We survey the voids under suspended timber floors before and after insulation is sprayed. Crews cannot crawl there safely, so we need a tethered, wheeled survey rover that is driven from outside.

1. 20 rovers a year.
2. It goes in, in parts if need be, through an opening 200 mm square, and is put together on site with hand keys. Complete, without its tether, it weighs at most 10 kg.
3. It drives through gaps 500 mm wide. It drives and surveys under joists 280 mm above the ground. Both figures include any loose cable on the rover.
4. On level ground it straddles rubble 60 mm high and 150 mm wide. With one wheel raised 60 mm, all wheels still touch the ground.
5. It does at least 0.2 m/s, turns on the spot, and climbs 20 degrees while dragging its tether with 20 N.
6. From a standstill it measures distances on every bearing out to 4 m, with readings at most 30 mm apart at that range. It takes colour pictures by its own light, and heat pictures. It reaches any bearing within 15 s.
7. While driving it measures what lies ahead, out to 4 m.
8. It carries 1 kg of extra sensors.
9. Our operator's case gives 48 V, 90 W continuous and 5 A in short peaks, with Ethernet. The tether is 8 mm thick and ends in a straight M12 hybrid plug, Y-coded, with a separate strength member.
10. A snagged rover is hauled out by the tether with 300 N. Its rear takes a knock of 300 N when it backs into a pipe.
11. Dust and damp: IP65.
12. If the link is lost, it stops by itself within 1 s.

We expect a normal maker of special machines, with sheet metal, welding, machining and printing in reach, and suppliers for castings, mouldings, coatings, cables and circuit boards.

**Design reasoning**

**What the void asks of the machine**

1. *Loads.* I size for the limit: 10 kg plus 1 kg of sensors, or 108 N. The slope asks 108 x sin 20° + 20 = 57 N. Turning on the spot is harder. With a friction of 1.0 and a wheelbase of 310 mm, scrubbing resists with at most 108 x 0.155 = 16.7 N m. Over a track of 267 mm that is 31 N a wheel, or 2.0 N m at a radius of 65 mm.

2. *Getting in.* The wheel units and their plates take 90 mm a side. A rover that passed the opening whole would have at most 20 mm left for its body. So it splits into a front axle, a rear axle, a body and a head.

**Standing over rubble**

3. *Motors inside the wheels.* Motors of 42 mm between the wheels, on their axis, would leave 65 - 21 = 44 mm below them, against the 60 asked. I put each motor in its wheel and hang the wheels on drop plates from high beams. The belly then clears 70 mm under its screw heads, between plates 168 mm apart.

4. *A rocking rear axle.* A rigid frame lifts a wheel on uneven ground. Springs would let the head sway during a scan. The front axle is therefore fixed, and the rear one rocks 15° each way on a 16 mm stainless pin. That allows 267 x sin 15° = 69 mm between its wheels. Rubber pads cushion the last 1.3°, then hardened pins meet metal.

5. *The wheel.* A 24 V gear motor gives 2.5 N m at its rated 37 rpm, or 0.25 m/s on 130 mm tyres, and 4.5 N m at its peak. It sits in a standing tube with a 46 mm bore. The rim runs round that tube on two 50 x 65 x 7 bearings, so knocks bypass the gearhead. The motor's diameter sets the bearing size: each is rated at 6.1 kN. A keyed flange takes the torque to the rim.

**Joints that open on site and hold in a haul**

6. *Axle latches.* Each axle slides under a lip of the body, guided by its own two 6 mm dowels, which mates its floating connector. Two M4 thumb screws lock it. At 2 N m each pulls 2 / (0.2 x 0.004) = 2.5 kN, 9 mm from the prying edge, so a pair would hold the joint shut to 45 N m. A 300 N haul on wheels caught at axle height gives 300 x 0.060 = 18 N m, and on wheels caught at the floor 300 x 0.125 = 37.5 N m. But 2.5 kN on an M4 thread's 8.8 mm² is 285 MPa, and plain 303, as listed, yields at about 240 MPa. The screws must be ordered in strength class 70, and their pull measured, as the locking patch takes part of the torque.

7. *Haul path.* The strength member pulls on a flat stainless eye bolted through the body's tail, never on the plug. Where it is narrowest beside its hole, the eye carries 300 / (10 x 3) = 10 MPa. With the rear wheels caught at the floor, the pivot pin sees 300 x 0.105 = 31.5 N m. At its 14.6 mm thread relief, bored 9 mm, that is about 120 MPa.

**Looking all round with one cable**

8. *Scanning.* One laser scanner lies on its side in the head and looks into a slot through it, so that its fan stands upright and the head's turn sweeps it round. A second stands upright at the nose for driving, under a guard. Camera and lamps look forward, and a thermal camera backward.

9. *Pan drive.* A bare 200-step motor would space readings 126 mm apart at 4 m. One 4:1 belt still gives 31 mm. Two belts, 20:60 and 20:80, make 12:1, 2,400 steps a turn and 10.5 mm. The motor's 0.14 N m becomes 1.7 N m, of which I count on 1 N m running. Seal and cable ask an estimated 0.4 N m.

10. *A loop, not a slip ring.* A slip ring turns endlessly but puts wearing contacts in the camera and scanner lines. One full turn is enough, so all the head's leads run in one 7 mm loop outside. The head turns from +20° to -350°, the way that winds the loop under it. A floating stop ring allows this travel of more than a turn. The spindle stays closed, and the head comes off with two screws and one plug.

**Keeping damp out**

11. *Body.* It is milled from one billet of 6061. A folded box would have seams to seal, and a casting would need tooling for 20 a year. A 2 mm silicone gasket is squeezed to 1.5 mm while the deck sits on metal lands. Screws through sealed walls carry O-rings or thread lock.

12. *Power and leads.* The supply board fuses the 48 V and makes 12 V and 5 V; a bought converter makes 24 V. Drivers hold each motor to 1.5 A. Climbing asks 0.93 N m a wheel, 0.31 A each or 30 W in all. With 34 W of electronics and 90% efficiency that is about 70 W. Wheel leads climb grooves in the drop plates. The rear pair passes through the hollow pivot pin.

**How the pieces are made**

- Beams, drop plates, body, laser guard and head housings: milled 6061, with corner radii for the cutters.
- Rims, carriers, spindle, hood: turned, with bearing seats cut in one chucking.
- Drive flanges: turned 7075, for the key's pressure.
- Deck, skid and side plates: laser-cut 5052. Eye and stop ring: stainless sheet.
- Rear cover, cable ramp, cable housing, light covers: printed in PA12 powder, without tools.
- Bought: motors, scanners, cameras, computer, converter, bearings, belts, pulleys, seals, connectors, tyres.

**Order of assembly and service**

1. Close each motor in its carrier, slide on the rim with its bearings, then fit flange and disc.
2. Bolt drop plates and wheels to the beams. Join the rear beam to its pivot and thread the leads.
3. Fit scanner, converter and boards into the body.
4. Press the spindle into the upper bearing while the lower seat is empty, with a sleeve behind the inner ring. Then fit the lower bearing and the drive.
5. Plug in the deck's leads with the deck held 100 mm up, then close it.
6. Slide on the axles, fit the head and plug in the tether.

Once its axle is off the body, a wheel comes off by four screws and one plug.

**Check against the brief**

- Volume, 20 a year: met; none of our own pieces needs a mould or die made for it.
- Opening of 200 mm: met. The largest part, the rear axle, passes end-on at 159 x 157 mm.
- Hand keys: met, though the head's two screws need fresh thread lock each time.
- Mass, 10 kg: to be weighed. My budget is 7 kg, but the pieces add up to about 8 kg.
- Gap of 500 mm: met, 354 mm over the screws in the hubs and under 430 mm with the loop at home. The loop overhangs the right rear wheel and can snag; before release it needs a guard or a closer run, which the model lacks.
- Joists at 280 mm: the rigid height is 221 mm. The loop should rise to 240 mm as the head turns; to be tested.
- Rubble: met, 70 mm high and 168 mm wide. The drop plates themselves reach down to 40 mm.
- Wheel raised 60 mm: met, 69 mm.
- Speed: met, 0.25 m/s.
- Slope and turning: torque suffices; grip to be tested.
- Readings: 10.5 mm apart round the turn, about 25 mm up the fan by estimate; to be tested. The 4 m range, from the head and ahead while driving, is the scanners' rating.
- Colour and heat pictures, own light: met.
- Any bearing in 15 s: met, 370° at 30°/s takes 12.3 s.
- Sensors, 1 kg: the drive is sized for them and the deck has four M4 threads 80 x 40 mm apart, but the bracket that must reach round the laser guard is still to be drawn.
- Supply: climbing takes about 70 W, which leaves 20 W to hold the wheel brakes open; to be checked once they are chosen. Hard turns exceed 90 W briefly; the peak is 4.2 A.
- Tether plug: met.
- Haul and rear knock, 300 N: to be tested on the whole load path, with the stronger thumb screws.
- IP65: to be tested.
- Lost link: not met on a slope. The windings are shorted after 0.3 s, which slows a wheel but cannot hold it against the 37 x 0.065 / 4 = 0.60 N m that the weight puts on it at 20°, and without the tether's power nothing shorts them. Before release the wheel units need brakes that close when the link or the power fails, with more room and contacts to take them. The model still lacks these brakes, and the room and contacts for them. Stopping on a slope is then to be tested, with the link cut and with the tether unplugged.

Two hazards stay open. At full rock the head clears a rear tyre by only about 3 mm; if a real tyre comes closer, the rock stops must move in toward the 13° that a 60 mm lift needs. A limp loop could brush the left rear tyre, so the drivers short the motors whenever the head is more than 20° from home. On a slope that cannot hold the wheels, so this too waits for the brakes. The first needs trying with real tyres, the second with the real cable.

design.py (build123d, millimetres) builds the pieces and their assembly, and ends with product, the parts list, where each made piece names the folder of its shop programs. Its other words: bodies: what moves as one, the first standing still; joins: how the copies of a body hold; joints: a tree, each at 0 in the pose drawn; holds_by: the pair that keeps a setting, or hand, or load; lifted: off the floor for this move; stops: copies that meet at the end of a range; couples: gears, screws, belts and cables; followers: pushed along until they touch; rolls: how it runs on the floor; cables: drawn only; order: each copy with the way it comes from, and how far; show: about six seconds of the product at work; along: threaded on before the wire is fixed; pushed: stays until it is moved on; yearly: how many are made in a year; spec: the ratings, loads, sizes and flows of such a product; drives: what moves each axis; tools: tool points with their payload; tolerances: datums, sizes and fits that matter, by piece. Part 1 of 4:

FILE: design.py
"""Tethered underfloor survey rover: four hub-motor wheels, a rocking rear axle and a panning sensor head.

x runs across the rover, y from the front axle to the rear, z up. The nose points to -y, so the rover's left is +x.
"""

import math
from functools import cache

from build123d import *


# Stance
TYRE_D = 130
AXLE_Z = TYRE_D / 2
WHEELBASE = 310
BRIDGE_HALF = 92  # to the outer face of a drop plate
WHEEL_RPM = 37
ROCK = 15  # each way
PAN = (-350, 20)  # the turn is made clockwise from home, the way that winds the loop up round the spindle

# Threads and screw holes
PITCH = {2.5: 0.45, 3: 0.5, 4: 0.7, 5: 0.8}  # ISO metric coarse
FINE_PITCH = 0.75  # lamp, aerial, window ring and inserts
CLEARANCE = {2.5: 2.9, 3: 3.4, 4: 4.5}
SUNK_HEAD = 2.24  # ISO 10642 head, in screw diameters
THREAD_DEPTH = {3: 7, 4: 9.5}  # blind threads
SHORT_THREAD = 5.8  # M3 in the walls of the head
LEAD_IN = 0.5
SLIDE_FIT = 0.02  # taken off a spigot
PRESS_FIT = 0.02  # taken off a seat that is pressed into; half of it for small pins and bearings

# Wheel unit: z runs outward from the drop plate's outer face
TYRE_W = 78
TYRE_WALL = 1.8
TREAD_DEPTH = 3.5
TREAD_PITCHES = 17
BEAD_D = 90
BEAD_W = 4
DISC_D = 95
DISC_T = 3
DISC_Z = 79
DISC_SCREWS = 5
DISC_SCREW_R = 36
PORT_THREAD = 5
DISC_BOSS = 3
DISC_RECESS = (18, 64, 1.5)  # in its back: from and to diameter, depth
RIM_Z = 2
RIM_LIP_D = 96
RIM_LIP_T = 2
RIM_TUBE_D = 68
RIM_END = DISC_Z - 0.2  # the disc clamps the drive flange, not the rim's end
RIM_RING_D = 80  # the ring that takes the disc screws
RIM_RING_Z = 71.5
RIM_COLLAR_D = 73
RIM_SHOULDER = (62.6, 2)  # behind each bearing: bore, width
RIM_DISH = (86, 4)  # the hollow of its inner face: diameter, depth
RIM_RIBS = (60, 2, 1)  # round its inner face: count, width and depth of the grooves between them
LABYRINTH_D = 69.5
LABYRINTH_Z = 13
TYRE_Z = (RIM_Z + RIM_LIP_T + DISC_Z) / 2
WHEEL_BEARING = (50, 65, 7)  # 61810-2RS
WHEEL_SEAT = WHEEL_BEARING[1] - PRESS_FIT  # N7: the outer rings turn under load
WHEEL_BEARING_Z = (26, 54)
WHEEL_SEAL = (55, 65, 7)
WHEEL_SEAL_Z = 15.5
SEAL_CONE = (52, 30)  # opens the seal's lips: from the bearing's shoulder diameter, angle
SEAL_RELIEF = (52, 15)  # between flange and seal land: diameter, end
SNAP_RING = (48.4, 54, 1.2)  # groove, outside, thickness
SNAP_RING_Z = WHEEL_BEARING_Z[1] + WHEEL_BEARING[2] + 0.1
FLANGE_D = 80
FLANGE_T = 1.5
FLANGE_HUB_D = 18
FLANGE_HUB_Z = 66
FLANGE_WINDOW_D = 22
FLANGE_WINDOW_R = 23.5
DISC_ORING = (FLANGE_D, 2)
DISC_GLAND_D = 85.6
FOOT_D = 68
FOOT_T = 8
WHEEL_SOCKET = (15, 9, 3.5)  # its hole in the foot: length, width, corners
FOOT_POCKET = (38, 2)  # room for the encoder: diameter, floor
SPIGOT_D = 25
SPIGOT_H = 2
FOOT_SQUARE = 32
CARRIER_FLANGE_D = 65
CARRIER_Z = (6.5, 12, 62, 65)  # flange from and to, end wall from and to
CARRIER_BORE = 46
CARRIER_MOUTH = (48, 24)  # diameter, end
CARRIER_SCREW_R = 29.5
CARRIER_WAIST_D = 49  # between the bearings
CARRIER_ORING = (50, 1.5)  # between tube and foot, inside the screws
CARRIER_GLAND = (2, 1.15)  # in the tube's end: width, depth
MOTOR_D = 42
MOTOR_STACK = (5, 16, 34)  # encoder, flat motor, gearhead
MOTOR_PILOT_D = 22
MOTOR_SCREW_R = 16
MOTOR_SHAFT_D = 10
MOTOR_SHAFT_L = 13.5
WHEEL_LEAD = (2.8, 4, 3.1)  # diameter, depth in the drop plate, bend radius in diameters
KEY_W = 3  # DIN 6885
KEYWAY_R = 6.4

# Axles: the origin is the middle of the wheel axis
PLATE_T = 8
PLATE_HALF = 32
PLATE_DROP = 25
PLATE_GROOVE = (6, 6)  # lead groove: width, depth
PLATE_BEND = 12  # of the groove
PLATE_POCKET = ((5.5, 29), (21.5, 57))  # behind the tyre
BEAM_HALF = BRIDGE_HALF - PLATE_T
BEAM_TOP = 60
FRONT_BEAM_Y = (-PLATE_HALF, -12)
FRONT_BEAM_H = 25
BEAM_WEB = 2.5  # left round the pockets
GUSSET_X = 68.5
GUSSET_Z = 21.5
NOSE_SLOPE = 36  # from upright
CHANNEL_Z = 42  # lead channel in the beams
CHANNEL_W = 8
FRONT_BEAM_SCREWS = [(-22, 54), (-26, 41), (-17.5, 28.5)]
REAR_BEAM_SCREWS = [(41.5, 54), (41.5, 26), (52.5, 26)]
DOWEL_D = 6
DOWEL_SEAT = DOWEL_D - PRESS_FIT
DOWEL_X = 25
DOWEL_Z = 53
DOWEL_L = 18
DOWEL_OUT = 8
DOWEL_NOSE = (2, 2.5)  # finds its hole from 3 aside: diameter at the tip, length
DOWEL_DEPTH = 7  # in the body, to the drill's point
DOWEL_MOUTH = 1
DOWEL_HOLES = (6.3, 6.5)  # in the body, left and right: the dowels guide, and the lip sets the height
AXLE_PLUG_X = 46
AXLE_PLUG_Z = 47
AXLE_PLUG_D = 16
AXLE_PLUG_FLOAT = 0.5  # each way: more than the dowels' play, so that the plug carries no load
AXLE_PLUG_DEPTH = 15
AXLE_PLUG_RECESS = (21, 8.5, 4)  # for the socket's flange and the plug's lugs: diameter, width, depth
AXLE_PLUG_LUGS = [(s * 11.5, 7.2) for s in (-1, 1)]
AXLE_PLUG_BOOT = (8.5, -5, 5.5)  # where the leads enter: half width, height, depth
AXLE_SOCKET_THREAD = 14  # M14 x 1
AXLE_SOCKET_KEY = (3, 8)  # sets it upright: width, reach
LATCH_X = 63
LATCH_Y = (-23, 326)
LATCH_INSERT = (6, 8, 0.3)  # steel bush, M4 in M6 x 0.75: outside, length, sunk
LATCH_SOCKET = (3, 3)  # for a key: across flats, depth
PIVOT_Z = 40
BLOCK_Y = (7, 31)
BLOCK_OUTLINE = [(-70, BEAM_TOP), (-70, 46), (-42, 46), (-28, 28), (28, 28), (40, 35), (58, 35), (70, 46), (70, BEAM_TOP)]
BLOCK_CHANNEL = 11
BLOCK_ARMS = (34, 25)  # from this x outward it ends at this y
REAR_BEAM_Y = (36, 58)
REAR_BEAM_H = 40
PIN_D = 16
PIN_BORE = 9
PIN_PILOT = (18, 4)
PIN_COLLAR = (26, 3, 22)  # diameter, thickness, across flats
PIN_THREADS = (16, 14)  # both x 1: in the block, under the nut
PIN_THREAD_L = (8.5, 8)  # short, but either carries over 30 times the side thrust of the wheels
PIN_MOUTH = 0.8  # chamfers that spare the leads
BUSH = (16, 18, 12, 24, 1)  # bore, outside, length, flange diameter and thickness
THRUST_WASHER = (16.1, 22, 1)  # DIN 988
PIN_JOURNAL = REAR_BEAM_Y[1] - REAR_BEAM_Y[0] + 2 * BUSH[4] + 2 * THRUST_WASHER[2] + 0.3  # with the end play
STOP_R = 22
STOP_PIN_L = 24
STOP_PIN_DEPTH = 10
STOP_SLOT = (7, 10)  # the pins meet its ends at full rock: width, depth
STOP_PAD = (10, 5)  # diameter, length
PAD_SLOT = (12, 6)  # width, depth
PAD_SQUEEZE = 0.5  # at full rock
COVER_T = 2
COVER_SCREWS = [(s * 77, z) for s in (-1, 1) for z in (33, 53)]  # the right pair holds the ramp
COVER_END = -72  # under the ramp's foot
RAMP_ROOT = (-62, 0, 66)  # of its front edge
RAMP_TIP = (-105, 16, 92)  # it leans back, out of the head's sweep at full rock
RAMP_RUN = (-16, 22)  # x, y from its front edge to its rear edge
RAMP_T = 6
RAMP_NOSE = 34  # its rear corner ends here in a broad face, which meets a pipe first
RAMP_FOOT = ((-BRIDGE_HALF, -64), 8, (27, BEAM_TOP))  # x, thickness, z

# Chassis: plan sizes count from the front axle, heights from the body's underside
BODY_Z = 74
BODY_HALF = 78
BODY_Y = (FRONT_BEAM_Y[1], WHEELBASE + BLOCK_Y[0])
BODY_H = 55
BODY_WALL = 2.5
BODY_FLOOR = 2
BODY_END_WALL = 3
BODY_CHAMFER = 2
BODY_FILLET = 6.5
LIP_T = 4
LIP_Y = (FRONT_BEAM_Y[0], 335)
BOSS_D = 6.5
BOSS_Z = 8.5  # top of the floor bosses
SILL = (39, 6.5)  # takes the skid screws and the laser's front edge: half width, rear edge
DECK_RISE = 0.8  # over the front lip: the deck sits on metal, on a land round each screw and on the tail
DECK_BOSS_D = 8
LAND_D = 7
LAND_PLAY = 0.1  # to the gasket
GASKET_T = 2
GASKET_W = BODY_WALL
GASKET_GAP = 1.5  # what the lands leave of its thickness
GASKET_GROOVE = 4  # its width at the ends
GASKET_Z = BODY_H + DECK_RISE - GASKET_GAP
DECK_T = 3
DECK_Y = (-14, LIP_Y[1])
DECK_Z = BODY_Z + BODY_H + DECK_RISE
DECK_TOP = DECK_Z + DECK_T
ROOM_HALF = BODY_HALF - BODY_WALL
ROOM_Y = (BODY_Y[0] + BODY_END_WALL, BODY_Y[1] - BODY_END_WALL)
REBATE_Y = (ROOM_Y[0] - GASKET_GROOVE, ROOM_Y[1] + GASKET_GROOVE)
SCREW_INSET = 2.5  # the deck screws stand inside the gasket
DECK_SCREW_Y = [ROOM_Y[0] + SCREW_INSET + (ROOM_Y[1] - ROOM_Y[0] - 2 * SCREW_INSET) * k / 4 for k in range(5)]
DECK_SCREWS = [(s * (ROOM_HALF - SCREW_INSET), y) for s in (-1, 1) for y in DECK_SCREW_Y] + [(0, DECK_SCREW_Y[0])]
SKID_T = 2
SKID_R = 2
SKID_Y = (BODY_Y[0] + BODY_CHAMFER, 8)  # the flat under the body
SKID_SLOPE_L = (13, 30)  # to the shoulder, to the top edge
SKID_NECK = 68
SKID_SCREWS = [(x, 2) for x in (-35, -12, 12, 35)]
STATUS_LAMP = (218, 113)  # y, z
STATUS_THREAD = 6  # M6 x 0.75
LASER_SIDE = 50
LASER_BODY_H = 44
LASER_H = 70
LASER_HEAD_D = 40
LASER_SCAN = 60  # the scan plane over the base
LASER_HOLES = [(-20, -20), (20, 20)]
LASER_HOLE_D = 41
LASER_SEAL = (49, 5)  # outside, thickness
LASER_Y = 23
GUARD_W = 61
GUARD_Y = (-23, 19, 47)  # front, front of the legs, rear, from the laser's axis
GUARD_Z = (19, 30)
GUARD_LEG = 11
GUARD_EDGE = 2
GUARD_ROOF = 3
GUARD_SCREWS = [(s * (GUARD_W - GUARD_LEG) / 2, 35) for s in (-1, 1)]
AERIAL = (14, 17)
AERIAL_Y = 32  # from the laser's axis
AERIAL_THREAD = 6  # M6 x 0.75
BAR = (18, 144, 8)
BAR_X = 60.5
BAR_Y = 100
BAR_SCREW_Y = 65
BAR_LEAD_Y = 55
LEAD_HOLE_D = 4.5
LEAD_HOLES = [(BAR_X, BAR_Y + BAR_LEAD_Y), (-BAR_X, BAR_Y + BAR_LEAD_Y), (0, LASER_Y + AERIAL_Y)]
DECK_SOCKET_THREAD = 16  # M16 x 1
DECK_SOCKET_FLAT = 7  # from its axis; it sets the way that the plug points
HEAD_SOCKET = (-50, 296)
HEAD_PLUG_ANGLE = 55  # inward, away from the rocking axle
TETHER_SOCKET = (41, 135)  # its plug ends outside the head's sweep, so that the loop can pass over it
TETHER_PLUG_ANGLE = 90
DECK_SOCKET = (20, 17.5)  # angled, so that its plug lies flat under the head: diameter, height
SOCKET_MOUTH = (14, 9.5)  # from the socket's axis, over the deck
PLUG_THREAD = (12, 8)  # M12 x 1, IEC 61076-2: diameter, length
PLUG_NUT = (15, 10)  # diameter, end
PLUG_BODY = (14.5, 26, 10.5, 38)  # diameter and end of the grip, diameter and end of the tail
PLUG_CORE_D = 10
VENT = (-50, 222)
VENT_THREAD = 12  # M12 x 1
TAIL_Y = 327  # the bolts of the tether's eye and clip
EYE_SCREW_X = 10
EYE_T = 3
EYE_HOLE = (9, 16, 0.8)  # diameter, behind the bolts, chamfer
CLIP_AT = (35, 7)  # x, and the tether's axis over the deck: low enough for the loop to ride over it
CLIP_TAB = (12, 3)  # from the cable to the bolt, thickness
TAIL_SCREWS = [(x, TAIL_Y) for x in (-EYE_SCREW_X, EYE_SCREW_X, CLIP_AT[0] - CLIP_TAB[0])]
PAYLOAD_SCREWS = [(x, y) for x in (-40, 40) for y in (50, 90)]  # M4, ahead of the loop's sweep

# Electronics
BOARD_T = 1.6
BOARD_HOLE_D = 3.2
BOARD_X = 35
BOARD_W = 66
BOARD_HOLE_X = (-23, 19)  # from a board's middle, outward
DRIVER_BOARD = (83, 42, 32)  # middle, length, hole pitch
MAIN_BOARD = (151, 84, 66)
PROCESSOR = (56, 85, 120)  # width, length, y of its middle
PROCESSOR_SCREWS = [(x, y) for x in (-24.5, 24.5) for y in (-39, 19)]
PROCESSOR_HOLE_D = 2.75  # Raspberry Pi pattern, 49 by 58, for M2.5
BRICK = (37, 58, 13)  # quarter brick
BRICK_AT = (-48, 232)
BRICK_SCREWS = [(x, y) for x in (-13.1, 13.1) for y in (-23.6, 23.6)]
TILT_AT = (52, 278)
TILT_SCREWS = [(0, -12), (0, 12)]
PLUG_H = 7  # of the upright sockets on the boards
DRIVER_PLUGS = {"supply": (28, 0), "first": (-2, -16), "second": (-2, 16), "logic": (-28, 0)}
SUPPLY_PLUGS = {"tether": (-26, 21), "converter": (-7, 35), "head": (7, 36), "controller": (27.5, -10), "processor": (27.5, -23), "laser": (2, -37)}
CONTROLLER_PLUGS = {"left driver": (-2, -37), "right driver": (-2, -29), "supply": (-26, -10), "processor": (-26, -21.5), "right bar": (-26, 9), "home": (-26, 20),
                    "lamp": (-8, 37), "status": (4, 37), "stepper": (26, 20), "left bar": (26, 4), "tilt": (26, -10)}
LAMP_PLUG = (-15, -8)

# Turret drive: the origin is the pan axis on the deck's top
PAN_Y = 280
HEAD_Z = 153
PAN_BEARING = (30, 42, 7)  # 61806-2RS
PAN_SEAT = PAN_BEARING[1] - PRESS_FIT  # N7
PAN_BEARING_Z = (-26.5, -5)
HOUSING_D = 48
HOUSING_SHOULDER_D = 39.6
HOUSING_FLANGE = (70, 3)
HOUSING_BOTTOM = -27
HOUSING_SCREW_R = 29
HOUSING_ORING = (63, 1.5)  # outside the screws
HOUSING_GLAND = (2.2, 1.15)  # in the deck: width, depth
SPINDLE_BORE = 20
SPINDLE_MOUTH = (32, 16)  # diameter, depth
SPINDLE_WEB = 2  # shuts the body off from the head
SPINDLE_NECK_D = 38
NECK_PLUG_Z = 14  # a flush M4 plug in the neck's front shuts the vent of the spindle's mouth
SPINDLE_SHOULDER_D = 33
SPINDLE_SEAT_D = 25  # under the pulley; it ends in M25 x 1.5
SPINDLE_END = -53
PLATTER = (62, 5)
PLATTER_SUNK = 2.5
PLATTER_TOP = HEAD_Z + PLATTER_SUNK - DECK_TOP
PLATTER_SCREW_Y = 25
BELT_PITCH = 2  # GT2
BELT_W = (6, 9)  # motor, spindle
BELT_LAND = 0.254  # the pitch line lies this far outside a pulley
TEETH = (20, 60, 20, 80)  # motor, idler wheel, idler pinion, spindle
BELT_TEETH = (79, 110)
PULLEY_Z = (-48, -38, -31.2)  # spindle pulley from and to, top of the collar's flange
PULLEY_HUB_D = 46
PULLEY_GROOVE = (1.2, 0.16, 1.55)  # 2GT: diameter of its bottom, its middle under the tips, width over the tips' radii
PULLEY_SCREWS = (20, 3, 90)  # radius, count, angle of the first
PULLEY_SCREW_Z = -34.6
PULLEY_PIN_R = 20
RING_PIN = (3, 10)
RING_PIN_SEAT = RING_PIN[0] - PRESS_FIT / 2
RING_T = 3
RING_LUG = (6, 28)  # width, reach
RING_PLAY = 21  # lost motion each way
POST_L = 25
POSTS = [(50, -84), (50, -29), (-28, -57)]
BRACKET_T = 4
BRACKET_Z = -DECK_T - POST_L - BRACKET_T
BRACKET_NOSE = (6, 24)  # width, distance from the pan axis
BELT_TAKE_UP = 3
IDLER_BEARING = (8, 16, 5)  # 688
IDLER_SEAT = IDLER_BEARING[1] - PRESS_FIT / 2  # M7
IDLER_BOSS_D = 22
IDLER_Z = BRACKET_Z + 1  # on the lip of its bore
IDLER_COLLAR = (10, 0.5)
UPPER_PULLEY = (16, 7)  # the bought pulleys of the motor belt: length, hub
LOWER_PULLEY = (18, 6)  # the bought pinion of the spindle belt
UPPER_PULLEY_Z = IDLER_Z + 2 * IDLER_BEARING[2] + IDLER_COLLAR[1]
LOWER_PULLEY_Z = (PULLEY_Z[0] + PULLEY_Z[1] - sum(LOWER_PULLEY)) / 2
IDLER_SPACER = (IDLER_BEARING[0] + 0.1, IDLER_COLLAR[0], IDLER_Z - LOWER_PULLEY_Z - LOWER_PULLEY[0])  # bore, outside, length
FLAT = 0.5  # for set screws
SPINDLE_FLAT_L = 7
IDLER_FLAT_L = 5
IDLER_FLAT_Z = (LOWER_PULLEY_Z + LOWER_PULLEY[1] / 2 + 0.5, UPPER_PULLEY_Z + UPPER_PULLEY[1] / 2)
MAGNET_HOLE = (4.1, 2.2)
STEPPER = (42.3, 20, 31, 22, 5, 22)  # NEMA 17: side, length, hole square, pilot, shaft, shaft length
HOME_Y = -32

# Head: the origin is the pan axis on the head's underside
HEAD_HALF = 79
HEAD_DEPTH = 42  # each way
HEAD_H = 61
HEAD_LEAN = 12
BASE_T = 5
SPINE_H = 10
SLOT_HALF = 8
SIDE_T = 3
FACE_T = 3
FACE_X = (SLOT_HALF + HEAD_HALF - SIDE_T) / 2
FACE_V = (0.7, 57)  # along the slope
FACE_SCREWS = [(-18.5, 8), (18.5, 8)]
FACE_PIN = (31, 8.5)
FACE_PIN_D = 2
FACE_PIN_SEAT = FACE_PIN_D - PRESS_FIT / 2
FACE_PIN_L = 6
FACE_RIB = (55.75, 2)  # carries the roof's edge: top, width and height
FACE_LUG = (9, 8)  # for the side plate's top front screw: width, height and depth
CASE_WALL = 2
CASE_FLOOR = 2.5
CASE_INNER_WALL = 4.5
CASE_SILL = (-27, 18)
CASE_CORNERS = (8.5, 16)
SIDE_SCREWS = [(-31.5, 9), (37.8, 9.2), (37.8, 56.8)]
BASE_SCREWS = [(42, -32), (20, 38), (58, 38)]
TUBE_AT = (35, 33)  # y, z of the tube that takes the camera leads across the slot
TUBE_SEAT = (10, 3.7)  # diameter, depth
TUBE_BORE = 6.5
TUBE_ORING = (8, 1)
TUBE_GROOVE = (8.4, 1.4, 1.7)  # diameter, width, middle from the end
TUBE_HALF = SLOT_HALF + TUBE_SEAT[1] - 0.1
SCAN_Z = 33
SPACER_L = HEAD_HALF - SIDE_T - LASER_SCAN
LAMP_BOSS = (52, 31, 6, 29.5)  # width, height, thickness, middle
LAMP_D = 22
LAMP_PITCH = 27
LAMP_V = 30
LAMP_BOARD = (56, 28)
LAMP_SCREWS = [(0, -9.5), (0, 9.5)]
HOOD_D = 45
HOOD_L = 38
HOOD_V = 34
HOOD_SPIGOT = (33, 2.5)
HOOD_BORE = 31
HOOD_THREAD = 39  # M39 x 0.75
HOOD_SCREW_X = 19.5
C_MOUNT = (25.4, 0.794, 4)  # 1-32 UN: diameter, pitch, length
LENS_GLASS = (17, 23)  # diameter, length at its rim
WINDOW = (37.5, 2, 27)  # diameter, thickness, seat
HOOD_RELIEF = (WINDOW[2] + WINDOW[1] - 0.5, WINDOW[2] + WINDOW[1] + 1.5)  # under the thread
WINDOW_ORING = (32.5, 1.5)
WINDOW_GLAND = (36.4, 1.15)  # diameter, depth
THERMAL_AT = (52, 34)  # x, z in the rear wall
THERMAL_D = 14
FEED_AT = (30, 42)  # y, z in the side plate
FEED_THREAD = 12  # M12 x 1
ORANGE_FLANGE = (2, 4, 4, 60)  # front edge, thickness, from, to
ORANGE_Y = 18
ORANGE_OUTLINE = [(0, 8), (17, 8), (42, 32), (42, 53), (0, 53)]  # out from the side plate, z; the lower corner is cut back to clear the tyre at full rock
ORANGE_SCREWS = [(9, 13), (9, 52)]
SADDLE_Y = 33
SADDLE_AT = (50, 52)  # out from the side plate, z
SADDLE_SLOPE = 25
HORN = (10, 3.5, 9.5)  # the half tube that the loop is tied to: diameter, from, to
LOOP_SLOT = 7.2  # in the housing's back, from its mouth to the horn: the finished loop is laid in from the side
LOOP_KNEE = 19  # where the loop turns up to the saddle
TIE = (4.8, 1.3)
LOOP_D = 7
TETHER_D = 8

ABOVE = (Align.CENTER, Align.CENTER, Align.MIN)
BELOW = (Align.CENTER, Align.CENTER, Align.MAX)
UP, DOWN, FORWARD, BACK = (0, 0, 1), (0, 0, -1), (0, -1, 0), (0, 1, 0)


def sin(angle):
    return math.sin(math.radians(angle))


def cos(angle):
    return math.cos(math.radians(angle))


def tan(angle):
    return math.tan(math.radians(angle))


def circle_of(radius, count, start=0):
    return [(radius * cos(start + 360 * k / count), radius * sin(start + 360 * k / count)) for k in range(count)]


def square_of(side):
    return [(x * side / 2, y * side / 2) for x in (-1, 1) for y in (-1, 1)]


def shifted(points, by):
    return [(x + by[0], y + by[1]) for x, y in points]


def pitch_radius(teeth):
    return teeth * BELT_PITCH / (2 * math.pi)


def belt_centres(large, small, teeth):
    """The distance at which a belt of so many teeth is taut on its two pulleys."""
    step, centres = pitch_radius(large) - pitch_radius(small), teeth
    for _ in range(30):
        lean = math.asin(step / centres)
        centres = ((teeth - (large + small) / 2) * BELT_PITCH - 2 * lean * step) / (2 * math.cos(lean))
    return centres


IDLER_Y = -belt_centres(TEETH[3], TEETH[2], BELT_TEETH[1])
STEPPER_X = belt_centres(TEETH[1], TEETH[0], BELT_TEETH[0])
DRIVER_SCREWS = [(x, y * DRIVER_BOARD[2] / 2) for x in BOARD_HOLE_X for y in (-1, 1)]
MAIN_SCREWS = [(x, y * MAIN_BOARD[2] / 2) for x in BOARD_HOLE_X for y in (-1, 1)]
BOARD_BOSSES = [(s * x, y) for s in (1, -1) for x, y in shifted(DRIVER_SCREWS, (BOARD_X, DRIVER_BOARD[0])) + shifted(MAIN_SCREWS, (BOARD_X, MAIN_BOARD[0]))]
FACE = Plane((0, BASE_T * tan(HEAD_LEAN) - HEAD_DEPTH, BASE_T), x_dir=(1, 0, 0), z_dir=(0, -cos(HEAD_LEAN), sin(HEAD_LEAN)))
LUG_SCREW = (FACE_RIB[0] - FACE_LUG[1] / 2, -FACE_T - FACE_LUG[1] / 2)  # up the face, behind it
SIDE_PLATE_SCREWS = SIDE_SCREWS + [tuple(FACE.from_local_coords((0, *LUG_SCREW)))[1:]]
DECK_SOCKETS = [Pos(*HEAD_SOCKET) * Rot(0, 0, HEAD_PLUG_ANGLE), Pos(*TETHER_SOCKET) * Rot(0, 0, TETHER_PLUG_ANGLE)]


# ---------------------------------------------------------------- features


def facing(point, way):
    """A place on a face; its z points out of the work."""
    return Location(Plane(point, z_dir=way))


def upright(point, way):
    """A place on an upright face, with its y up."""
    return Location(Plane(point, x_dir=Vector(UP).cross(Vector(way)), z_dir=way))


def on(points, z, way=UP):
    return [facing((x, y, z), way) for x, y in points]


def hole(d, depth):
    Cylinder(d / 2, depth, align=BELOW, mode=Mode.SUBTRACT)


def lead_in(d, size=LEAD_IN):
    Cone(d / 2, d / 2 + size, size, align=BELOW, mode=Mode.SUBTRACT)


def seat(d, depth):
    hole(d, depth)
    lead_in(d)


def reamed(d, depth):
    """A blind pin hole, with the drill's run-out under it."""
    seat(d, depth)
    hole(round(d - 0.2, 1), depth + 1)


def tapped(d, depth):
    """A blind thread, with the tap drill's run-out under it."""
    hole(d, depth)
    hole(d - PITCH[d], depth + 2 * PITCH[d])


def countersunk(d, depth):
    hole(CLEARANCE[d], depth)
    lead_in(CLEARANCE[d], (SUNK_HEAD * d - CLEARANCE[d]) / 2)


def counterbored(depth):
    """For an M4 cap screw."""
    hole(CLEARANCE[4], depth)
    hole(7.5, 4)


def block(x, y, z, mode=Mode.ADD):
    with Locations((sum(x) / 2, sum(y) / 2, sum(z) / 2)):
        Box(abs(x[1] - x[0]), abs(y[1] - y[0]), abs(z[1] - z[0]), mode=mode)


def rod(d, z0, z1, mode=Mode.ADD):
    with Locations((0, 0, min(z0, z1))):
        Cylinder(d / 2, abs(z1 - z0), align=ABOVE, mode=mode)


def outline(points, plane=Plane.XY):
    """A sketch through (u, v) corners; a third number rounds that corner."""
    with BuildSketch() as sketch:
        Polygon(*[p[:2] for p in points], align=None)
        for u, v, radius in (p for p in points if len(p) == 3):
            fillet(sketch.vertices().sort_by_distance((u, v, 0))[0], radius)
    face = sketch.face()
    return plane * (face if face.normal_at().Z > 0 else -face)


def rounded(u, v, radius, plane=Plane.XY):
    return outline([(u[0], v[0], radius), (u[1], v[0], radius), (u[1], v[1], radius), (u[0], v[1], radius)], plane)


def pad(length, width, radius, z0, z1, mode=Mode.ADD):
    extrude(rounded((-length / 2, length / 2), (-width / 2, width / 2), radius, Plane.XY.offset(z0)), z1 - z0, mode=mode)


def d_shape(d, flat):
    """A circle with a flat toward +x."""
    with BuildSketch() as sketch:
        Circle(d / 2)
        split(bisect_by=Plane.YZ.offset(flat), keep=Keep.BOTTOM)
    return sketch.face()


def section(points):
    """The half section of a turned piece, from (diameter, z) corners."""
    return outline([(d / 2, *rest) for d, *rest in points], Plane.XZ)


def across(y):
    """The plane with x across and z up at y; it looks forward."""
    return Plane.XZ.offset(-y)


def face_y(z, behind=0):
    """The head's leaning face at height z, or a plane so far behind it."""
    return z * tan(HEAD_LEAN) - HEAD_DEPTH + behind / cos(HEAD_LEAN)


# ---------------------------------------------------------------- wheel unit


def rim_outside():
    lip, waist = RIM_Z + RIM_LIP_T, LABYRINTH_Z + 1.5
    return [(RIM_LIP_D, RIM_Z), (RIM_LIP_D, lip), (BEAD_D, lip), (BEAD_D, lip + BEAD_W), (RIM_COLLAR_D, lip + BEAD_W), (RIM_COLLAR_D, waist), (RIM_TUBE_D, waist),
            (RIM_TUBE_D, RIM_RING_Z), (RIM_RING_D, RIM_RING_Z), (RIM_RING_D, DISC_Z - BEAD_W), (BEAD_D, DISC_Z - BEAD_W), (BEAD_D, RIM_END - LEAD_IN), (BEAD_D - 2 * LEAD_IN, RIM_END)]


def rim_inside():
    bore, width = WHEEL_SEAT, WHEEL_BEARING[2]
    near, far, floor = WHEEL_BEARING_Z[0] + width, WHEEL_BEARING_Z[1], DISC_Z - FLANGE_T
    (shoulder, land), dish = RIM_SHOULDER, RIM_Z + RIM_DISH[1]
    return [(RIM_DISH[0], RIM_Z), (RIM_DISH[0], dish), (LABYRINTH_D, dish), (LABYRINTH_D, LABYRINTH_Z - LEAD_IN), (bore + 2 * LEAD_IN, LABYRINTH_Z - LEAD_IN), (bore, LABYRINTH_Z),
            (bore, near), (shoulder, near), (shoulder, near + land), (bore + 0.2, near + land), (bore + 0.2, far - land), (shoulder, far - land), (shoulder, far),
            (bore, far), (bore, floor - LEAD_IN), (bore + 2 * LEAD_IN, floor), (DISC_GLAND_D, floor), (DISC_GLAND_D, RIM_END)]


def make_rim():
    with BuildPart() as rim:
        revolve(section(rim_outside() + rim_inside()[::-1]), Axis.Z)
        with Locations(*on(circle_of(DISC_SCREW_R, DISC_SCREWS), DISC_Z)):
            hole(3, DISC_Z - RIM_RING_Z)
        with Locations((0, 0, RIM_Z)), PolarLocations((RIM_DISH[0] + RIM_LIP_D) / 4, RIM_RIBS[0]):
            Box(RIM_LIP_D - RIM_DISH[0], *RIM_RIBS[1:], align=ABOVE, mode=Mode.SUBTRACT)
    return rim.part


def make_hub_disc():
    with BuildPart() as disc:
        Cylinder(DISC_D / 2, DISC_T, align=ABOVE)
        fillet(disc.edges().filter_by(GeomType.CIRCLE).sort_by(Axis.Z)[-1], DISC_T / 2)
        rod(DISC_RECESS[1], 0, DISC_RECESS[2], Mode.SUBTRACT)
        rod(DISC_RECESS[0], 0, DISC_RECESS[2])
        rod(MOTOR_SHAFT_D - 0.1, -DISC_BOSS, 0)  # centres the disc in the drive flange
        chamfer(disc.edges().filter_by(GeomType.CIRCLE).sort_by(Axis.Z)[0], LEAD_IN)
        with Locations(*on(circle_of(DISC_SCREW_R, DISC_SCREWS), DISC_T)):
            countersunk(3, DISC_T)
        with Locations((0, 0, DISC_T)):
            hole(PORT_THREAD, DISC_T + DISC_BOSS)  # leak-test port
    return disc.part


def make_drive_flange():
    hub = FLANGE_HUB_Z + FLANGE_T - DISC_Z
    with BuildPart() as flange:
        Cylinder(FLANGE_D / 2, FLANGE_T, align=ABOVE)
        rod(FLANGE_HUB_D, hub, 0)
        rod(MOTOR_SHAFT_D, hub, FLANGE_T, Mode.SUBTRACT)
        with Locations(facing((0, 0, hub), DOWN)):
            lead_in(MOTOR_SHAFT_D)
        block((0, KEYWAY_R), (-KEY_W / 2, KEY_W / 2), (hub, FLANGE_T), Mode.SUBTRACT)
        with Locations(*on(circle_of(DISC_SCREW_R, DISC_SCREWS), FLANGE_T)):
            hole(CLEARANCE[3], FLANGE_T)
        with Locations(*on(circle_of(FLANGE_WINDOW_R, DISC_SCREWS, 180 / DISC_SCREWS), FLANGE_T)):
            hole(FLANGE_WINDOW_D, FLANGE_T)
    return flange.part


def carrier_outside():
    start, flange, _, end = CARRIER_Z
    journal, land, shoulder = WHEEL_BEARING[0] - 0.01, WHEEL_SEAL[0], WHEEL_BEARING_Z[0]  # h6 under the bearings
    pilot, groove = CARRIER_FLANGE_D - SLIDE_FIT, (SNAP_RING_Z, SNAP_RING_Z + SNAP_RING[2] + 0.1)
    cone, waist = (land - SEAL_CONE[0]) / 2 / tan(SEAL_CONE[1]), (shoulder + WHEEL_BEARING[2] + 0.5, WHEEL_BEARING_Z[1] - 0.5)
    return [(pilot - 0.6, start), (pilot, start + 0.3), (pilot, flange), (SEAL_RELIEF[0], flange), SEAL_RELIEF, (land, SEAL_RELIEF[1]), (land, shoulder - cone), (SEAL_CONE[0], shoulder), (journal, shoulder),
            (journal, waist[0]), (CARRIER_WAIST_D, waist[0]), (CARRIER_WAIST_D, waist[1]), (journal, waist[1]),
            (journal, groove[0]), (SNAP_RING[0], groove[0]), (SNAP_RING[0], groove[1]), (journal, groove[1]), (journal, end - LEAD_IN), (journal - 2 * LEAD_IN, end)]


def carrier_room():
    return [(CARRIER_BORE, CARRIER_Z[2]), (CARRIER_BORE, CARRIER_MOUTH[1]), CARRIER_MOUTH, (CARRIER_MOUTH[0], CARRIER_Z[0])]


def make_carrier_tube():
    start, flange, wall, end = CARRIER_Z
    with BuildPart() as tube:
        revolve(section(carrier_outside() + [(MOTOR_PILOT_D, end), (MOTOR_PILOT_D, wall)] + carrier_room()), Axis.Z)
        with BuildSketch(Plane.XY.offset(start)):
            Circle(CARRIER_ORING[0] / 2 + CARRIER_GLAND[0])
            Circle(CARRIER_ORING[0] / 2, mode=Mode.SUBTRACT)
        extrude(amount=CARRIER_GLAND[1], mode=Mode.SUBTRACT)
        with Locations(*on(circle_of(CARRIER_SCREW_R, 4), flange)):
            hole(3, flange - start)
        with Locations(*on(circle_of(MOTOR_SCREW_R, 4, 45), end)):
            countersunk(3, end - wall)
    return tube.part


def make_carrier_foot():
    with BuildPart() as foot:
        Cylinder(FOOT_D / 2, FOOT_T, align=ABOVE)
        rod(SPIGOT_D - SLIDE_FIT, -SPIGOT_H, 0)
        chamfer(foot.edges().filter_by(GeomType.CIRCLE).sort_by(Axis.Z)[0], LEAD_IN)
        with Locations((0, 0, FOOT_T)):
            hole(CARRIER_FLANGE_D, FOOT_T - CARRIER_Z[0])
            hole(FOOT_POCKET[0], FOOT_T - FOOT_POCKET[1])
        pad(*WHEEL_SOCKET, -SPIGOT_H, FOOT_POCKET[1], Mode.SUBTRACT)
        with Locations(*on(square_of(FOOT_SQUARE), 0, DOWN)):
            hole(4, FOOT_T)
        with Locations(*on(circle_of(CARRIER_SCREW_R, 4), 0, DOWN)):
            countersunk(3, CARRIER_Z[0])
    return foot.part


# ---------------------------------------------------------------- axles


def drop_plate(edge, beam_screws, slot):
    """A left drop plate: x = 0 is its inner face. The wheel's lead climbs a groove and goes through a slot to the beam."""
    width, depth = PLATE_GROOVE
    outer, way = Plane.YZ.offset(PLATE_T), math.copysign(1, slot[1])
    with BuildPart() as plate:
        extrude(outline(edge, Plane.YZ), PLATE_T)
        with Locations(facing((PLATE_T, 0, 0), (1, 0, 0))):
            seat(SPIGOT_D, depth)
        with BuildSketch(outer):
            with BuildLine() as groove:
                FilletPolyline((0, 0), (0, CHANNEL_Z), (slot[1], CHANNEL_Z), radius=PLATE_BEND)
            SlotArc(groove.wire(), width)
        extrude(amount=-depth, mode=Mode.SUBTRACT)
        extrude(rounded(sorted(-way * y for y in PLATE_POCKET[0]), PLATE_POCKET[1], 6.5, outer), -depth, mode=Mode.SUBTRACT)
        extrude(rounded(sorted((slot[0], slot[1] + way * width / 2)), (CHANNEL_Z - 7, CHANNEL_Z + 4), 3, Plane.YZ), PLATE_T, mode=Mode.SUBTRACT)
        with Locations(*[facing((0, y, z), (-1, 0, 0)) for y, z in square_of(FOOT_SQUARE)]):
            counterbored(PLATE_T)
        with Locations(*[facing((PLATE_T, y, z), (1, 0, 0)) for y, z in beam_screws]):
            counterbored(PLATE_T)
    return plate.part


@cache
def make_front_left_plate():
    edge = [(-PLATE_HALF, BEAM_TOP, 1.5), (-PLATE_HALF, -PLATE_DROP, 4), (PLATE_HALF, -PLATE_DROP, 10), (PLATE_HALF, BEAM_TOP, 4)]
    return drop_plate(edge, FRONT_BEAM_SCREWS, (-2, FRONT_BEAM_Y[1] - 5))


def make_front_right_plate():
    with BuildPart() as plate:
        add(make_front_left_plate())
        mirror(about=Plane.YZ, mode=Mode.REPLACE)
    return plate.part


@cache
def make_rear_left_plate():
    low = BEAM_TOP - REAR_BEAM_H
    edge = [(-PLATE_HALF, BEAM_TOP, 10), (-PLATE_HALF, -PLATE_DROP, 10), (PLATE_HALF, -PLATE_DROP, 10), (PLATE_HALF, low, 8), (REAR_BEAM_Y[1], low, 1.5), (REAR_BEAM_Y[1], BEAM_TOP, 1.5)]
    return drop_plate(edge, REAR_BEAM_SCREWS, (REAR_BEAM_Y[0] + 4, REAR_BEAM_Y[1] - 6))


def make_rear_right_plate():
    with BuildPart() as plate:
        add(make_rear_left_plate())
        mirror(about=Plane.YZ, mode=Mode.REPLACE)
    return plate.part


def plug_plan(d, width):
    """The axle plug's round body with its two lugs."""
    with BuildSketch() as plan:
        Circle(d / 2)
        for lug in AXLE_PLUG_LUGS:
            SlotCenterPoint(Vector(lug) / 2, lug, width)
    return plan.face()


def axle_face(y, way, latch_y):
    """What both axles offer the chassis: two dowels, the plug's pocket and the threads for the thumb screws' inserts."""
    with Locations(*[facing((s * DOWEL_X, y, DOWEL_Z), way) for s in (-1, 1)]):
        reamed(DOWEL_SEAT, DOWEL_L - DOWEL_OUT)
    plug, (recess, width, depth) = upright((AXLE_PLUG_X, y, AXLE_PLUG_Z), way), AXLE_PLUG_RECESS
    extrude(Plane(plug) * plug_plan(recess, width), -depth, mode=Mode.SUBTRACT)
    with Locations(plug):
        hole(AXLE_PLUG_D + 2 * AXLE_PLUG_FLOAT, AXLE_PLUG_DEPTH)
    with Locations(*[plug * Pos(*lug, -depth) for lug in AXLE_PLUG_LUGS]):
        tapped(3, 5.3)
    with Locations(*on([(s * LATCH_X, latch_y) for s in (-1, 1)], BEAM_TOP)):
        hole(LATCH_INSERT[0], THREAD_DEPTH[4])
        hole(LATCH_INSERT[0] - FINE_PITCH, THREAD_DEPTH[4] + 2 * FINE_PITCH)


def make_front_beam():
    front, rear = FRONT_BEAM_Y
    low = BEAM_TOP - FRONT_BEAM_H
    with BuildPart() as beam:
        extrude(outline([(front, BEAM_TOP), (front, low), (front + (low - GUSSET_Z) * tan(NOSE_SLOPE), GUSSET_Z), (rear, GUSSET_Z), (rear, BEAM_TOP)], Plane.YZ), BEAM_HALF, both=True)
        block((-GUSSET_X, GUSSET_X), FRONT_BEAM_Y, (GUSSET_Z, low), Mode.SUBTRACT)  # the skid plate lies here
        block((-BEAM_HALF, BEAM_HALF), (rear - CHANNEL_W, rear), (CHANNEL_Z - CHANNEL_W / 2, CHANNEL_Z + CHANNEL_W / 2), Mode.SUBTRACT)
        for span in ((-57, -32), (-18, 18)):
            extrude(rounded(span, (CHANNEL_Z - CHANNEL_W / 2, BEAM_TOP - BEAM_WEB), 4.5, across(rear)), rear - front - BEAM_WEB, mode=Mode.SUBTRACT)
        axle_face(rear, BACK, LATCH_Y[0])
        with Locations(*[facing((s * BEAM_HALF, y, z), (s, 0, 0)) for s in (-1, 1) for y, z in FRONT_BEAM_SCREWS]):
            tapped(4, THREAD_DEPTH[4])
    return beam.part


def make_pivot_block():
    front, rear = BLOCK_Y
    with BuildPart() as pivot:
        extrude(outline([(x, z, 1 if z == BEAM_TOP else 8) for x, z in BLOCK_OUTLINE], across(rear)), rear - front)
        for s in (-1, 1):
            block((s * BLOCK_ARMS[0], s * BEAM_HALF), (BLOCK_ARMS[1], rear), (0, BEAM_TOP), Mode.SUBTRACT)
        with Locations(facing((0, rear, PIVOT_Z), BACK)):
            seat(*PIN_PILOT)
            hole(PIN_THREADS[0], rear - front)
        with Locations(facing((0, front, PIVOT_Z), FORWARD)):
            hole(PIN_PILOT[0], BLOCK_CHANNEL)
        extrude(rounded((0, AXLE_PLUG_X + 12), (CHANNEL_Z - CHANNEL_W / 2, CHANNEL_Z + CHANNEL_W / 2), 3.5, across(front)), -BLOCK_CHANNEL, mode=Mode.SUBTRACT)
        axle_face(front, FORWARD, LATCH_Y[1] - WHEELBASE)
        with Locations(*[facing((s * STOP_R, rear, PIVOT_Z), BACK) for s in (-1, 1)]):
            reamed(DOWEL_SEAT, STOP_PIN_DEPTH)
    return pivot.part


def pin_profile():
    """z = 0 is the collar's face on the pivot block."""
    inner, outer = PIN_THREADS
    pilot, start = PIN_PILOT[0] - SLIDE_FIT, -PIN_PILOT[1] - PIN_THREAD_L[0]
    journal, shoulder = PIN_D - SLIDE_FIT, PIN_COLLAR[1] + PIN_JOURNAL
    end, relief = shoulder + PIN_THREAD_L[1], 2
    return [(inner - 1.4, start), (inner, start + 0.7), (inner, -PIN_PILOT[1] - relief), (inner - 1.4, -PIN_PILOT[1] - relief), (inner - 1.4, -PIN_PILOT[1]),
            (pilot - 0.6, -PIN_PILOT[1]), (pilot, 0.3 - PIN_PILOT[1]), (pilot, 0), (PIN_COLLAR[0], 0), (PIN_COLLAR[0], PIN_COLLAR[1]), (journal, PIN_COLLAR[1]),
            (journal, shoulder - 0.3), (journal - 0.6, shoulder), (outer - 1.4, shoulder), (outer - 1.4, shoulder + relief), (outer, shoulder + relief), (outer, end - 0.7), (outer - 1.4, end)]


def make_pivot_pin():
    profile = pin_profile()
    with BuildPart() as pin:
        revolve(section(profile + [(PIN_BORE, profile[-1][1]), (PIN_BORE, profile[0][1])]), Axis.Z)
        with Locations((0, 0, profile[-1][1]), facing((0, 0, profile[0][1]), DOWN)):
            lead_in(PIN_BORE, PIN_MOUTH)
        for s in (-1, 1):
            block((s * PIN_COLLAR[2] / 2, s * PIN_COLLAR[0]), (-PIN_COLLAR[0], PIN_COLLAR[0]), (0, PIN_COLLAR[1]), Mode.SUBTRACT)  # spanner flats
    return pin.part


def make_rear_beam():
    front, rear = REAR_BEAM_Y
    low = BEAM_TOP - REAR_BEAM_H
    with BuildPart() as beam:
        block((-BEAM_HALF, BEAM_HALF), REAR_BEAM_Y, (low, BEAM_TOP))
        with Locations(facing((0, front, PIVOT_Z), FORWARD), facing((0, rear, PIVOT_Z), BACK)):
            seat(BUSH[1], rear - front)
        for (width, depth), d in ((PAD_SLOT, STOP_PAD[0] - 2 * PAD_SQUEEZE), (STOP_SLOT, DOWEL_D)):  # the pads cushion the last degree, and the pins end it
            swing = ROCK - 2 * math.degrees(math.asin((width - d) / 4 / STOP_R))
            with BuildSketch(across(front)):
                for middle in (0, 180):
                    with BuildLine(mode=Mode.PRIVATE):
                        path = CenterArc((0, PIVOT_Z), STOP_R, middle - swing, 2 * swing)
                    SlotArc(path, width)
            extrude(amount=-depth, mode=Mode.SUBTRACT)
        for s in (-1, 1):
            extrude(rounded(sorted((s * 31, s * 70)), (low + BEAM_WEB, BEAM_TOP - BEAM_WEB), 5.5, across(rear)), rear - front - BEAM_WEB, mode=Mode.SUBTRACT)
            extrude(rounded(sorted((s * 15, s * 45)), (low + BEAM_WEB, BEAM_TOP - BEAM_WEB), 5.5, across(rear)), rear - front - STOP_SLOT[1] - BEAM_WEB, mode=Mode.SUBTRACT)
            block((s * 60, s * BEAM_HALF), (rear - CHANNEL_W, rear), (CHANNEL_Z - CHANNEL_W / 2, CHANNEL_Z + CHANNEL_W / 2), Mode.SUBTRACT)
        with Locations(*[facing((s * BEAM_HALF, y, z), (s, 0, 0)) for s in (-1, 1) for y, z in REAR_BEAM_SCREWS]):
            tapped(4, THREAD_DEPTH[4])
        with Locations(*[facing((x, rear, z), BACK) for x, z in COVER_SCREWS]):
            tapped(3, THREAD_DEPTH[3])
    return beam.part

def make_rear_cover():
    """y = 0 lies on the beam, z = 0 on the pivot. The hood takes the lock nut and the leads' bend."""
    half, deep = 15, 24
    with BuildPart() as cover:
        extrude(rounded((COVER_END, BRIDGE_HALF), (-REAR_BEAM_H / 2, REAR_BEAM_H / 2), 1.5, Plane.XZ), -COVER_T)
        extrude(outline([(-56, 0), (56, 0), (24, deep, 12), (-24, deep, 12)]), half, both=True)
        extrude(outline([(-52.5, 0), (52.5, 0), (23.3, deep - COVER_T, 10), (-23.3, deep - COVER_T, 10)]), half - COVER_T, both=True, mode=Mode.SUBTRACT)
        with Locations(*[facing((x, COVER_T, z - PIVOT_Z), BACK) for x, z in COVER_SCREWS[2:]]):
            hole(CLEARANCE[3], COVER_T)
    return cover.part


def make_stop_pad():
    with BuildPart() as pad:
        Cylinder(STOP_PAD[0] / 2, STOP_PAD[1], align=ABOVE)
        rod(DOWEL_D - 0.3, 0, STOP_PAD[1], Mode.SUBTRACT)  # stretched over its pin
    return pad.part


def make_cable_ramp():
    """Carries the head's loop over the back of the tyre. Its foot stands on the rear beam, and holds down the cover's end at y = 0."""
    (span, thick, (low, high)), rib, root, run = RAMP_FOOT, 4, Vector(RAMP_ROOT), Vector(*RAMP_RUN)
    edge = Vector(RAMP_TIP) - root
    front, length = Plane(root, x_dir=edge, z_dir=Vector(UP).cross(edge)), edge.length  # its y points down, through the ramp
    with BuildPart() as ramp:
        extrude(rounded((0, length), (0, RAMP_T), 1.5, front), run.length, dir=run)
        web = [(2, RAMP_T / 2), (length - 2, RAMP_T / 2), (length - 2, 1.8 * RAMP_T), (2, 2.5 * RAMP_T)]
        extrude(outline(web, front).translate(run), rib, dir=-run)
        extrude(rounded(span, (low, high), 3, across(-COVER_T)), -thick - COVER_T)
        block((COVER_END - 0.3, span[1]), (-COVER_T, 0), (low, high), Mode.SUBTRACT)
        heel = [(span[1] - 1, 1, high - 1), (span[0] + 1, 1, high - 1), (span[0] + 1, 1, low + 3), (span[1] - 1, 1, low + 3)]
        bed = [root + front.y_dir * RAMP_T / 2 + edge * along + run * back for along, back in ((0.05, 0.1), (0.95, 0.1), (0.95, 0.9), (0.05, 0.9))]
        loft([Face(Wire.make_polygon(corners)) for corners in (heel, bed)])  # the gusset that bears a knock in reversing
        split(bisect_by=across(RAMP_NOSE))
        with Locations(*[facing((x, RAMP_NOSE, z), BACK) for x, z in COVER_SCREWS[:2]]):
            hole(CLEARANCE[3], RAMP_NOSE + COVER_T)
            hole(6.5, RAMP_NOSE - thick)
    return ramp.part


# ---------------------------------------------------------------- chassis


@cache
def body_pocket():
    """The plan of the room in the body, between the bosses of the deck screws and the dowels."""
    with BuildSketch() as plan:
        with Locations((0, sum(BODY_Y) / 2)):
            Rectangle(2 * ROOM_HALF, ROOM_Y[1] - ROOM_Y[0])
        with Locations(*DECK_SCREWS):
            Circle(DECK_BOSS_D / 2, mode=Mode.SUBTRACT)
        with Locations(*[(s * DOWEL_X, y) for s in (-1, 1) for y in ROOM_Y]):
            Circle(7, mode=Mode.SUBTRACT)
    room = plan.faces().sort_by(SortBy.AREA)[-1]
    straight = room.edges().filter_by(GeomType.LINE)
    return room.fillet_2d(BODY_FILLET, [v for edge in straight for v in edge.vertices()])


def gasket_line(out):
    """The gasket's inner edge, or a line so far outside it."""
    return rounded((-ROOM_HALF - out, ROOM_HALF + out), (ROOM_Y[0] - out, ROOM_Y[1] + out), SCREW_INSET + out)


def make_chassis_body():
    tops, wall = shifted(TILT_SCREWS, TILT_AT) + BOARD_BOSSES, ROOM_Y[0]
    plug_z, dowel_z = AXLE_Z + AXLE_PLUG_Z - BODY_Z, AXLE_Z + DOWEL_Z - BODY_Z
    with BuildPart() as body:
        block((-BODY_HALF, BODY_HALF), BODY_Y, (0, BODY_H))
        chamfer(body.edges().group_by(Axis.Z)[0], BODY_CHAMFER)
        extrude(rounded((-BODY_HALF, BODY_HALF), LIP_Y, 2, Plane.XY.offset(BODY_H)), -LIP_T)  # the axles slide under the lips
        extrude(outline([(-BODY_HALF, REBATE_Y[1]), (BODY_HALF, REBATE_Y[1]), (BODY_HALF, LIP_Y[1], 2), (-BODY_HALF, LIP_Y[1], 2)], Plane.XY.offset(BODY_H)), DECK_RISE)
        block((-BODY_HALF, BODY_HALF), REBATE_Y, (GASKET_Z, BODY_H), Mode.SUBTRACT)  # the gasket's rebate
        extrude(Plane.XY.offset(BODY_FLOOR) * body_pocket(), BODY_H, dir=UP, mode=Mode.SUBTRACT)
        with BuildSketch(Plane.XY.offset(GASKET_Z)):
            with Locations(*DECK_SCREWS):
                Circle(LAND_D / 2)
            add(gasket_line(-LAND_PLAY), mode=Mode.INTERSECT)
        extrude(amount=GASKET_GAP)  # the lands stop the deck, and keep the gasket in its place
        half = [(SILL[0] + 8, wall - 1), (SILL[0] + 8, wall), (SILL[0], wall, BODY_FILLET), (*SILL, 3)]
        extrude(outline(half + [(-x, *rest) for x, *rest in half[::-1]], Plane.XY.offset(BODY_FLOOR)), BOSS_Z - BODY_FLOOR)
        with Locations(*tops, *[(s * LASER_HOLES[1][0], LASER_Y + LASER_HOLES[1][1]) for s in (-1, 1)]):
            rod(BOSS_D, BODY_FLOOR, BOSS_Z)
        with Locations(*on(tops, BOSS_Z), *on(SKID_SCREWS, 0, DOWN)):
            tapped(3, 5.3)
        with Locations(*on(DECK_SCREWS, BODY_H + DECK_RISE)):
            tapped(3, THREAD_DEPTH[3] + 1)
        with Locations(*on(shifted(LASER_HOLES, (0, LASER_Y)) + shifted(BRICK_SCREWS, BRICK_AT), 0, DOWN)):
            countersunk(3, BOSS_Z)
        with Locations(*on([(s * LATCH_X, y) for s in (-1, 1) for y in LATCH_Y], BODY_H + DECK_RISE)):
            hole(CLEARANCE[4], LIP_T + DECK_RISE)
        with Locations(*on(TAIL_SCREWS, BODY_H - LIP_T, DOWN)):
            countersunk(4, LIP_T + DECK_RISE)
        for y, way in zip(BODY_Y, (FORWARD, BACK)):
            for s, d in zip((1, -1), DOWEL_HOLES):
                with Locations(facing((s * DOWEL_X, y, dowel_z), way)):
                    hole(d, DOWEL_DEPTH)
                    lead_in(d, DOWEL_MOUTH)
                    with Locations((0, 0, -DOWEL_DEPTH)):
                        Cone(0, d / 2, d / 2 / tan(59), align=BELOW, mode=Mode.SUBTRACT)
            with Locations(upright((AXLE_PLUG_X, y, plug_z), way)):
                hole(AXLE_SOCKET_THREAD + 0.1, BODY_END_WALL)
                block((-AXLE_SOCKET_KEY[0] / 2, AXLE_SOCKET_KEY[0] / 2), (0, AXLE_SOCKET_KEY[1]), (-BODY_END_WALL, 0), Mode.SUBTRACT)
        with Locations(facing((-BODY_HALF, STATUS_LAMP[0], STATUS_LAMP[1] - BODY_Z), (-1, 0, 0))):
            hole(STATUS_THREAD, BODY_WALL)
    return body.part


def make_deck_gasket():
    with BuildPart() as gasket:
        with BuildSketch():
            add(gasket_line(GASKET_W))
            add(gasket_line(0), mode=Mode.SUBTRACT)
        extrude(amount=GASKET_T)
    return gasket.part


def make_deck_plate():
    bars = [(s * BAR_X, BAR_Y) for s in (-1, 1)]
    with BuildPart() as deck:
        extrude(rounded((-BODY_HALF, BODY_HALF), DECK_Y, 2), DECK_T)
        with Locations((0, LASER_Y, DECK_T)):
            hole(LASER_HOLE_D, DECK_T)
        with Locations((0, PAN_Y, DECK_T)):
            seat(HOUSING_D, DECK_T)
        with BuildSketch(Plane((0, PAN_Y, DECK_T))):
            Circle(HOUSING_ORING[0] / 2 + HOUSING_GLAND[0])
            Circle(HOUSING_ORING[0] / 2, mode=Mode.SUBTRACT)
        extrude(amount=-HOUSING_GLAND[1], mode=Mode.SUBTRACT)
        with Locations(*on(DECK_SCREWS + shifted(POSTS, (0, PAN_Y)), DECK_T)):
            countersunk(3, DECK_T)
        with Locations(*on(shifted(PROCESSOR_SCREWS, (0, PROCESSOR[2])), DECK_T)):
            countersunk(2.5, DECK_T)
        with Locations(*on(shifted(circle_of(HOUSING_SCREW_R, 4, 45), (0, PAN_Y)) + [(x, y + s * BAR_SCREW_Y) for x, y in bars for s in (-1, 1)], DECK_T)):
            hole(3, DECK_T)
        with Locations(*on(shifted(GUARD_SCREWS, (0, LASER_Y)), DECK_T)):
            hole(CLEARANCE[3], DECK_T)
        with Locations(*on(LEAD_HOLES, DECK_T)):
            hole(LEAD_HOLE_D, DECK_T)
        with Locations(*on([(-LATCH_X, LATCH_Y[1]), (LATCH_X, LATCH_Y[1])] + TAIL_SCREWS, DECK_T)):
            hole(CLEARANCE[4], DECK_T)
        with Locations(*on(PAYLOAD_SCREWS, DECK_T)):
            hole(4, DECK_T)
        for at in DECK_SOCKETS:
            extrude(at * d_shape(DECK_SOCKET_THREAD + 0.3, DECK_SOCKET_FLAT + 0.15), DECK_T, mode=Mode.SUBTRACT)
        with Locations((*VENT, DECK_T)):
            hole(VENT_THREAD, DECK_T)
    return deck.part


def make_tether_eye():
    """Takes the pull of the tether's strength member along its length. y = 0 lies on its bolts."""
    (d, behind, edge), half = EYE_HOLE, EYE_SCREW_X + 6
    with BuildPart() as eye:
        side = [(half, -6, 3), (half, 6, 3), (6, behind + d, 6)]
        extrude(outline(side + [(-x, *rest) for x, *rest in side[::-1]]), EYE_T)
        with Locations(*on([(-EYE_SCREW_X, 0), (EYE_SCREW_X, 0)], EYE_T)):
            hole(CLEARANCE[4], EYE_T)
        with Locations((0, behind, EYE_T), facing((0, behind, 0), DOWN)):
            hole(d, EYE_T)
            lead_in(d, edge)
    return eye.part


def make_skid_plate():
    bend, outer = 90 - NOSE_SLOPE, SKID_R + SKID_T
    slope = Plane((0, SKID_Y[0] - outer * sin(bend), outer * (1 - cos(bend))), x_dir=(-1, 0, 0), z_dir=(0, sin(bend), cos(bend)))
    shoulder, top = SKID_SLOPE_L
    with BuildPart() as skid:
        extrude(outline([(-BODY_HALF, SKID_Y[0]), (BODY_HALF, SKID_Y[0]), (BODY_HALF, SKID_Y[1], 3), (-BODY_HALF, SKID_Y[1], 3)]), SKID_T)
        revolve(skid.faces().sort_by(Axis.Y)[0], Axis((0, SKID_Y[0], outer), (-1, 0, 0)), bend)
        half = [(BODY_HALF, 0), (BODY_HALF, shoulder), (SKID_NECK, shoulder), (SKID_NECK, top)]
        extrude(outline(half + [(-x, v) for x, v in half[::-1]], slope), SKID_T)
        with Locations(*on(SKID_SCREWS, SKID_T)):
            hole(CLEARANCE[3], SKID_T)
    return skid.part


def make_laser_guard():
    front, legs, rear = GUARD_Y
    under, top = GUARD_Z
    with BuildPart() as guard:
        extrude(rounded((-GUARD_W / 2, GUARD_W / 2), (front, rear), 3, Plane.XY.offset(under)), top - under)
        fillet(guard.edges().group_by(Axis.Z)[-1], GUARD_EDGE)
        for s in (-1, 1):
            inner, outer = s * (GUARD_W / 2 - GUARD_LEG), s * GUARD_W / 2
            extrude(outline([(inner, legs), (outer, legs), (outer, rear, 3), (inner, rear)]), under)
        with Locations((0, AERIAL_Y)):
            rod(12, 0, under)  # shields the aerial's lead
            rod(AERIAL_THREAD - FINE_PITCH, 0, top, Mode.SUBTRACT)
            rod(AERIAL_THREAD, top - 8, top, Mode.SUBTRACT)
        extrude(rounded((3 - GUARD_W / 2, GUARD_W / 2 - 3), (front + 2, legs - 1), 6.5, Plane.XY.offset(under)), top - GUARD_ROOF - under, mode=Mode.SUBTRACT)
        for s in (-1, 1):
            extrude(rounded(sorted((s * 7.5, s * (GUARD_W / 2 - GUARD_LEG - 0.5))), (legs + 4, rear - 2), 4.5, Plane.XY.offset(under)), top - GUARD_ROOF - under, mode=Mode.SUBTRACT)
        rod(LASER_HOLE_D + 0.5, under, top - GUARD_ROOF, Mode.SUBTRACT)  # over the laser's cap
        with Locations(*on(GUARD_SCREWS, 0, DOWN)):
            tapped(3, THREAD_DEPTH[3])
    return guard.part


def make_laser_seal():
    with BuildPart() as seal:
        Cylinder(LASER_SEAL[0] / 2, LASER_SEAL[1], align=ABOVE)
        rod(LASER_HEAD_D, 0, LASER_SEAL[1], Mode.SUBTRACT)
    return seal.part
